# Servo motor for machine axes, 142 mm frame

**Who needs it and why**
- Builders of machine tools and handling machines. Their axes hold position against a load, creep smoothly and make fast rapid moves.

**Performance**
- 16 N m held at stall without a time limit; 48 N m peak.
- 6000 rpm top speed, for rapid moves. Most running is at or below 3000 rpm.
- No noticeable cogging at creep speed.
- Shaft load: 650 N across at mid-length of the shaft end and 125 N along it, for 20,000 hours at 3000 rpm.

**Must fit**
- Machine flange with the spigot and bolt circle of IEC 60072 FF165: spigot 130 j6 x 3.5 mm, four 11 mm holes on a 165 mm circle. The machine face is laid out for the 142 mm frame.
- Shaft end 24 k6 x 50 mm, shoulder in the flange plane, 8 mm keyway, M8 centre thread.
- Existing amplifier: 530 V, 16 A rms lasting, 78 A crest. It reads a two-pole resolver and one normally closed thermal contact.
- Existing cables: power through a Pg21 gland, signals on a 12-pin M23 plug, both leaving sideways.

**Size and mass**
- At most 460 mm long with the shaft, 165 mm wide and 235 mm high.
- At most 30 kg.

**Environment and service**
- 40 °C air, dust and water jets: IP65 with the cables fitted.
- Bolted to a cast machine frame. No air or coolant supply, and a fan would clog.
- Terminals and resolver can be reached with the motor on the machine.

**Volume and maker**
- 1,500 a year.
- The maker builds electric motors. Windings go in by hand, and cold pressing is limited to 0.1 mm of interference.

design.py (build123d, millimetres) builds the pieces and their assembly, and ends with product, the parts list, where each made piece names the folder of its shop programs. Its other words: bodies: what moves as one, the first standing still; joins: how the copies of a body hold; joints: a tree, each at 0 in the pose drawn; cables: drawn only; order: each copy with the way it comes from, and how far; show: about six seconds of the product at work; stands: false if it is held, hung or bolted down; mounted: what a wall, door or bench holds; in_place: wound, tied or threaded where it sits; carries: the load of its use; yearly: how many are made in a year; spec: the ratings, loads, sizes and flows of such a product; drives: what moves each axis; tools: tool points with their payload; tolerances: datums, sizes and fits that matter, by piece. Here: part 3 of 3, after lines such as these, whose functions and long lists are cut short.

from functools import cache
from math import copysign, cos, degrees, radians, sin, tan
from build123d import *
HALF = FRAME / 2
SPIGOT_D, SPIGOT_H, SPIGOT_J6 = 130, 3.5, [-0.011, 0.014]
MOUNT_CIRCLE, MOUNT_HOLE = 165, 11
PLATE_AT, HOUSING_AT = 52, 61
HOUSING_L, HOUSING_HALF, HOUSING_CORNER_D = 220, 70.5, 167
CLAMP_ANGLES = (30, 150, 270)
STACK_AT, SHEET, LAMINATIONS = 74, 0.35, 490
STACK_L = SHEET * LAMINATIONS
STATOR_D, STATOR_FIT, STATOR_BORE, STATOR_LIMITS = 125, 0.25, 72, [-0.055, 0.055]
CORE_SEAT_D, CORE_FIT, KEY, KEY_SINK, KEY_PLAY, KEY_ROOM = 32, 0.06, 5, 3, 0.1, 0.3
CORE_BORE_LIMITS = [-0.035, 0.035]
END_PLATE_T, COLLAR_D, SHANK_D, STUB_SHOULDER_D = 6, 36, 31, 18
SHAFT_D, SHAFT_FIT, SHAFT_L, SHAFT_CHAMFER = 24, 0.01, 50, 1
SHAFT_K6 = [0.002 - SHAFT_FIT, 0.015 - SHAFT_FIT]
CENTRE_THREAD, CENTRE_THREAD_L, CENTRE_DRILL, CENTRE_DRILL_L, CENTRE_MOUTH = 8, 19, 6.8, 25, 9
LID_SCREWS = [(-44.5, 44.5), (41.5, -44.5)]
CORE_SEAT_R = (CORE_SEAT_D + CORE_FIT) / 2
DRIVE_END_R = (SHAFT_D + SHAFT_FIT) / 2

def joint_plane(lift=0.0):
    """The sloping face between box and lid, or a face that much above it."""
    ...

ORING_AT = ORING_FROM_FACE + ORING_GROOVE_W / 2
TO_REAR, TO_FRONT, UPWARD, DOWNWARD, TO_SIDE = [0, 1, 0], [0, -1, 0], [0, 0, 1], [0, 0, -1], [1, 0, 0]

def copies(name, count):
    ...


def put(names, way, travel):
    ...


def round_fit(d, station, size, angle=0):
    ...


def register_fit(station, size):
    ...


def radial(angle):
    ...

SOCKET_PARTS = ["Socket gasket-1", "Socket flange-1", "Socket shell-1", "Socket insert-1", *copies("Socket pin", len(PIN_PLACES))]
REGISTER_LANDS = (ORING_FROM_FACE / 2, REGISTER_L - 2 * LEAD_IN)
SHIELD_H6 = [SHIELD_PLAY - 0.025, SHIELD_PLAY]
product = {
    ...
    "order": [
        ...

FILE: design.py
        {"group": "front end", "steps": [
            {"put": ["Front shield-1"]},
            put("O-ring-1", TO_REAR, 10),
            put("@rotor", TO_REAR, 125),
            put(copies("Cap screw", 4), TO_REAR, 240),
            # A sleeve carries the seal's lips over the keyway and the shoulder.
            put("Shaft seal-1", TO_FRONT, 65)]},
        put("@front end", TO_FRONT, 290),
        *[{"put": [washer], "path": [[0, -10, 0], [30 * v for v in radial(45 + 90 * k)]]} for k, washer in enumerate(copies("Front washer", 4))],
        *[{"put": [bolt], "path": [[0, -27, 0], [30 * v for v in radial(45 + 90 * k)]]} for k, bolt in enumerate(copies("Front bolt", 4))],
        {"group": "rear end", "steps": [{"put": ["Rear shield-1"]}, put("O-ring-2", TO_FRONT, 12), put("Wave spring-1", TO_FRONT, 25),
                                        put("Bearing O-ring-1", TO_FRONT, 15)]},
        put("@rear end", TO_REAR, 70),
        put(copies("Rear screw", 4), TO_REAR, 70),
        put(["Resolver stator-1", "Resolver rotor-1"], TO_REAR, 40),
        put("Lock washer-1", TO_REAR, 15),
        put("Resolver nut-1", TO_REAR, 15),
        *[{"put": [clamp], "path": [[4 * v for v in radial(turn)], [0, 35, 0]]} for clamp, turn in zip(copies("Resolver clamp", 3), CLAMP_ANGLES)],
        # Direct current from U to V locks the rotor on a pole; the resolver's stator is turned until it reads zero, and is then clamped.
        put(copies("Clamp screw", 3), TO_REAR, 40),
        *[{"put": [half], "path": [[0, 0, 5], [0, side * 15, 0]]} for half, side in zip(copies("Lead grommet", 2), (1, -1))],
        {"group": "box", "steps": [{"put": ["Box base-1"]}, put("Foot gasket-1", DOWNWARD, 10)]},
        put("@box", UPWARD, 20),
        put(copies("Foot screw", 4), UPWARD, 70),
        put(["Terminal board-1", *copies("Terminal stud", 3)], UPWARD, 45),
        *[put(copies(name, count), UPWARD, 50) for name, count in (("Board screw", 2), ("Ring lug", 3), ("Terminal washer", 3), ("Earth lock washer", 1),
                                                                   ("Earth washer", 1), ("Earth screw", 1))],
        *[put(names, UPWARD, 50) for names in (copies("Terminal nut", 3), copies("Terminal lock washer", 3), copies("Terminal nut", 6)[3:], "Terminal guard-1")],
        put(SOCKET_PARTS, TO_SIDE, 40),
        put(copies("Socket screw", 4), TO_SIDE, 35),
        *[put(names, UPWARD, 50) for names in ("Signal header-1", copies("Header screw", 2), ["Resolver plug-1", "Thermal plug-1"])],
        {"group": "cover", "steps": [{"put": ["Rear cover-1"]}, put("O-ring-3", TO_FRONT, 10)]},
        put("@cover", TO_REAR, 45),
        put(copies("Cover screw", 4), TO_REAR, 45),
        {"group": "lid", "steps": [{"put": ["Box lid-1"]}, put("Lid gasket-1", list(-joint_plane().z_dir), 10)]},
        put("@lid", UPWARD, 40),
        put(copies("Lid screw", len(LID_SCREWS)), UPWARD, 55),
        put("Rating plate-1", TO_SIDE, 10),
        put(copies("Drive stud", 4), TO_SIDE, 12),
        put("Warning label-1", TO_SIDE, 10),
    ],
    "show": [*[{"move": {"shaft": 90 * k}, "seconds": 0.6} for k in (1, 2, 3)], {"move": {"shaft": -180}, "seconds": 1.4},
             {"move": {"shaft": 1440}, "seconds": 3, "steady": True}],
    "tolerances": {
        "Housing": {"features": [*[register_fit(z, "H7") for z in (ORING_AT, HOUSING_L - ORING_AT)], round_fit(STATOR_D, HOUSING_L / 2, "JS7")]},
        "Front shield": {"features": [*[register_fit(HOUSING_AT + z, SHIELD_H6) for z in REGISTER_LANDS], round_fit(SPIGOT_D, -SPIGOT_H / 2, SPIGOT_J6)]},
        "Rear shield": {"features": [register_fit(-z, SHIELD_H6) for z in REGISTER_LANDS]},
        "Shaft": {"features": [round_fit(2 * DRIVE_END_R, -SHAFT_L / 2, SHAFT_K6, 90), round_fit(2 * CORE_SEAT_R, STACK_AT + STACK_L / 2, "h6", 90)]},
        "Stator lamination": {"features": [round_fit(STATOR_D + STATOR_FIT, SHEET / 2, STATOR_LIMITS, 90)]},
        "Rotor lamination": {"features": [round_fit(CORE_SEAT_D, SHEET / 2, CORE_BORE_LIMITS, 90)]},
        "End plate": {"features": [round_fit(CORE_SEAT_D, END_PLATE_T / 2, "JS7")]},
    },
    "stands": False,
    "mounted": ["Front shield-1"],
    # IP65 and the power cable's strain relief come with the Pg21 gland and the M23 plug, which belong to the cables.
    "spec": {"grams": 26000, "size": [146, 410, 208], "volts": 530, "ip": 65,
             "mates": [["Front shield-1", f"PCD {MOUNT_CIRCLE}"], ["Shaft-1", f"M{CENTRE_THREAD}"]],
             "loads": [{"joint": "shaft", "newton_metres": 48}, {"on": "Shaft-1", "newtons": 650, "way": [0, 0, -1], "at": [0, -SHAFT_L / 2, HALF]}]},
}
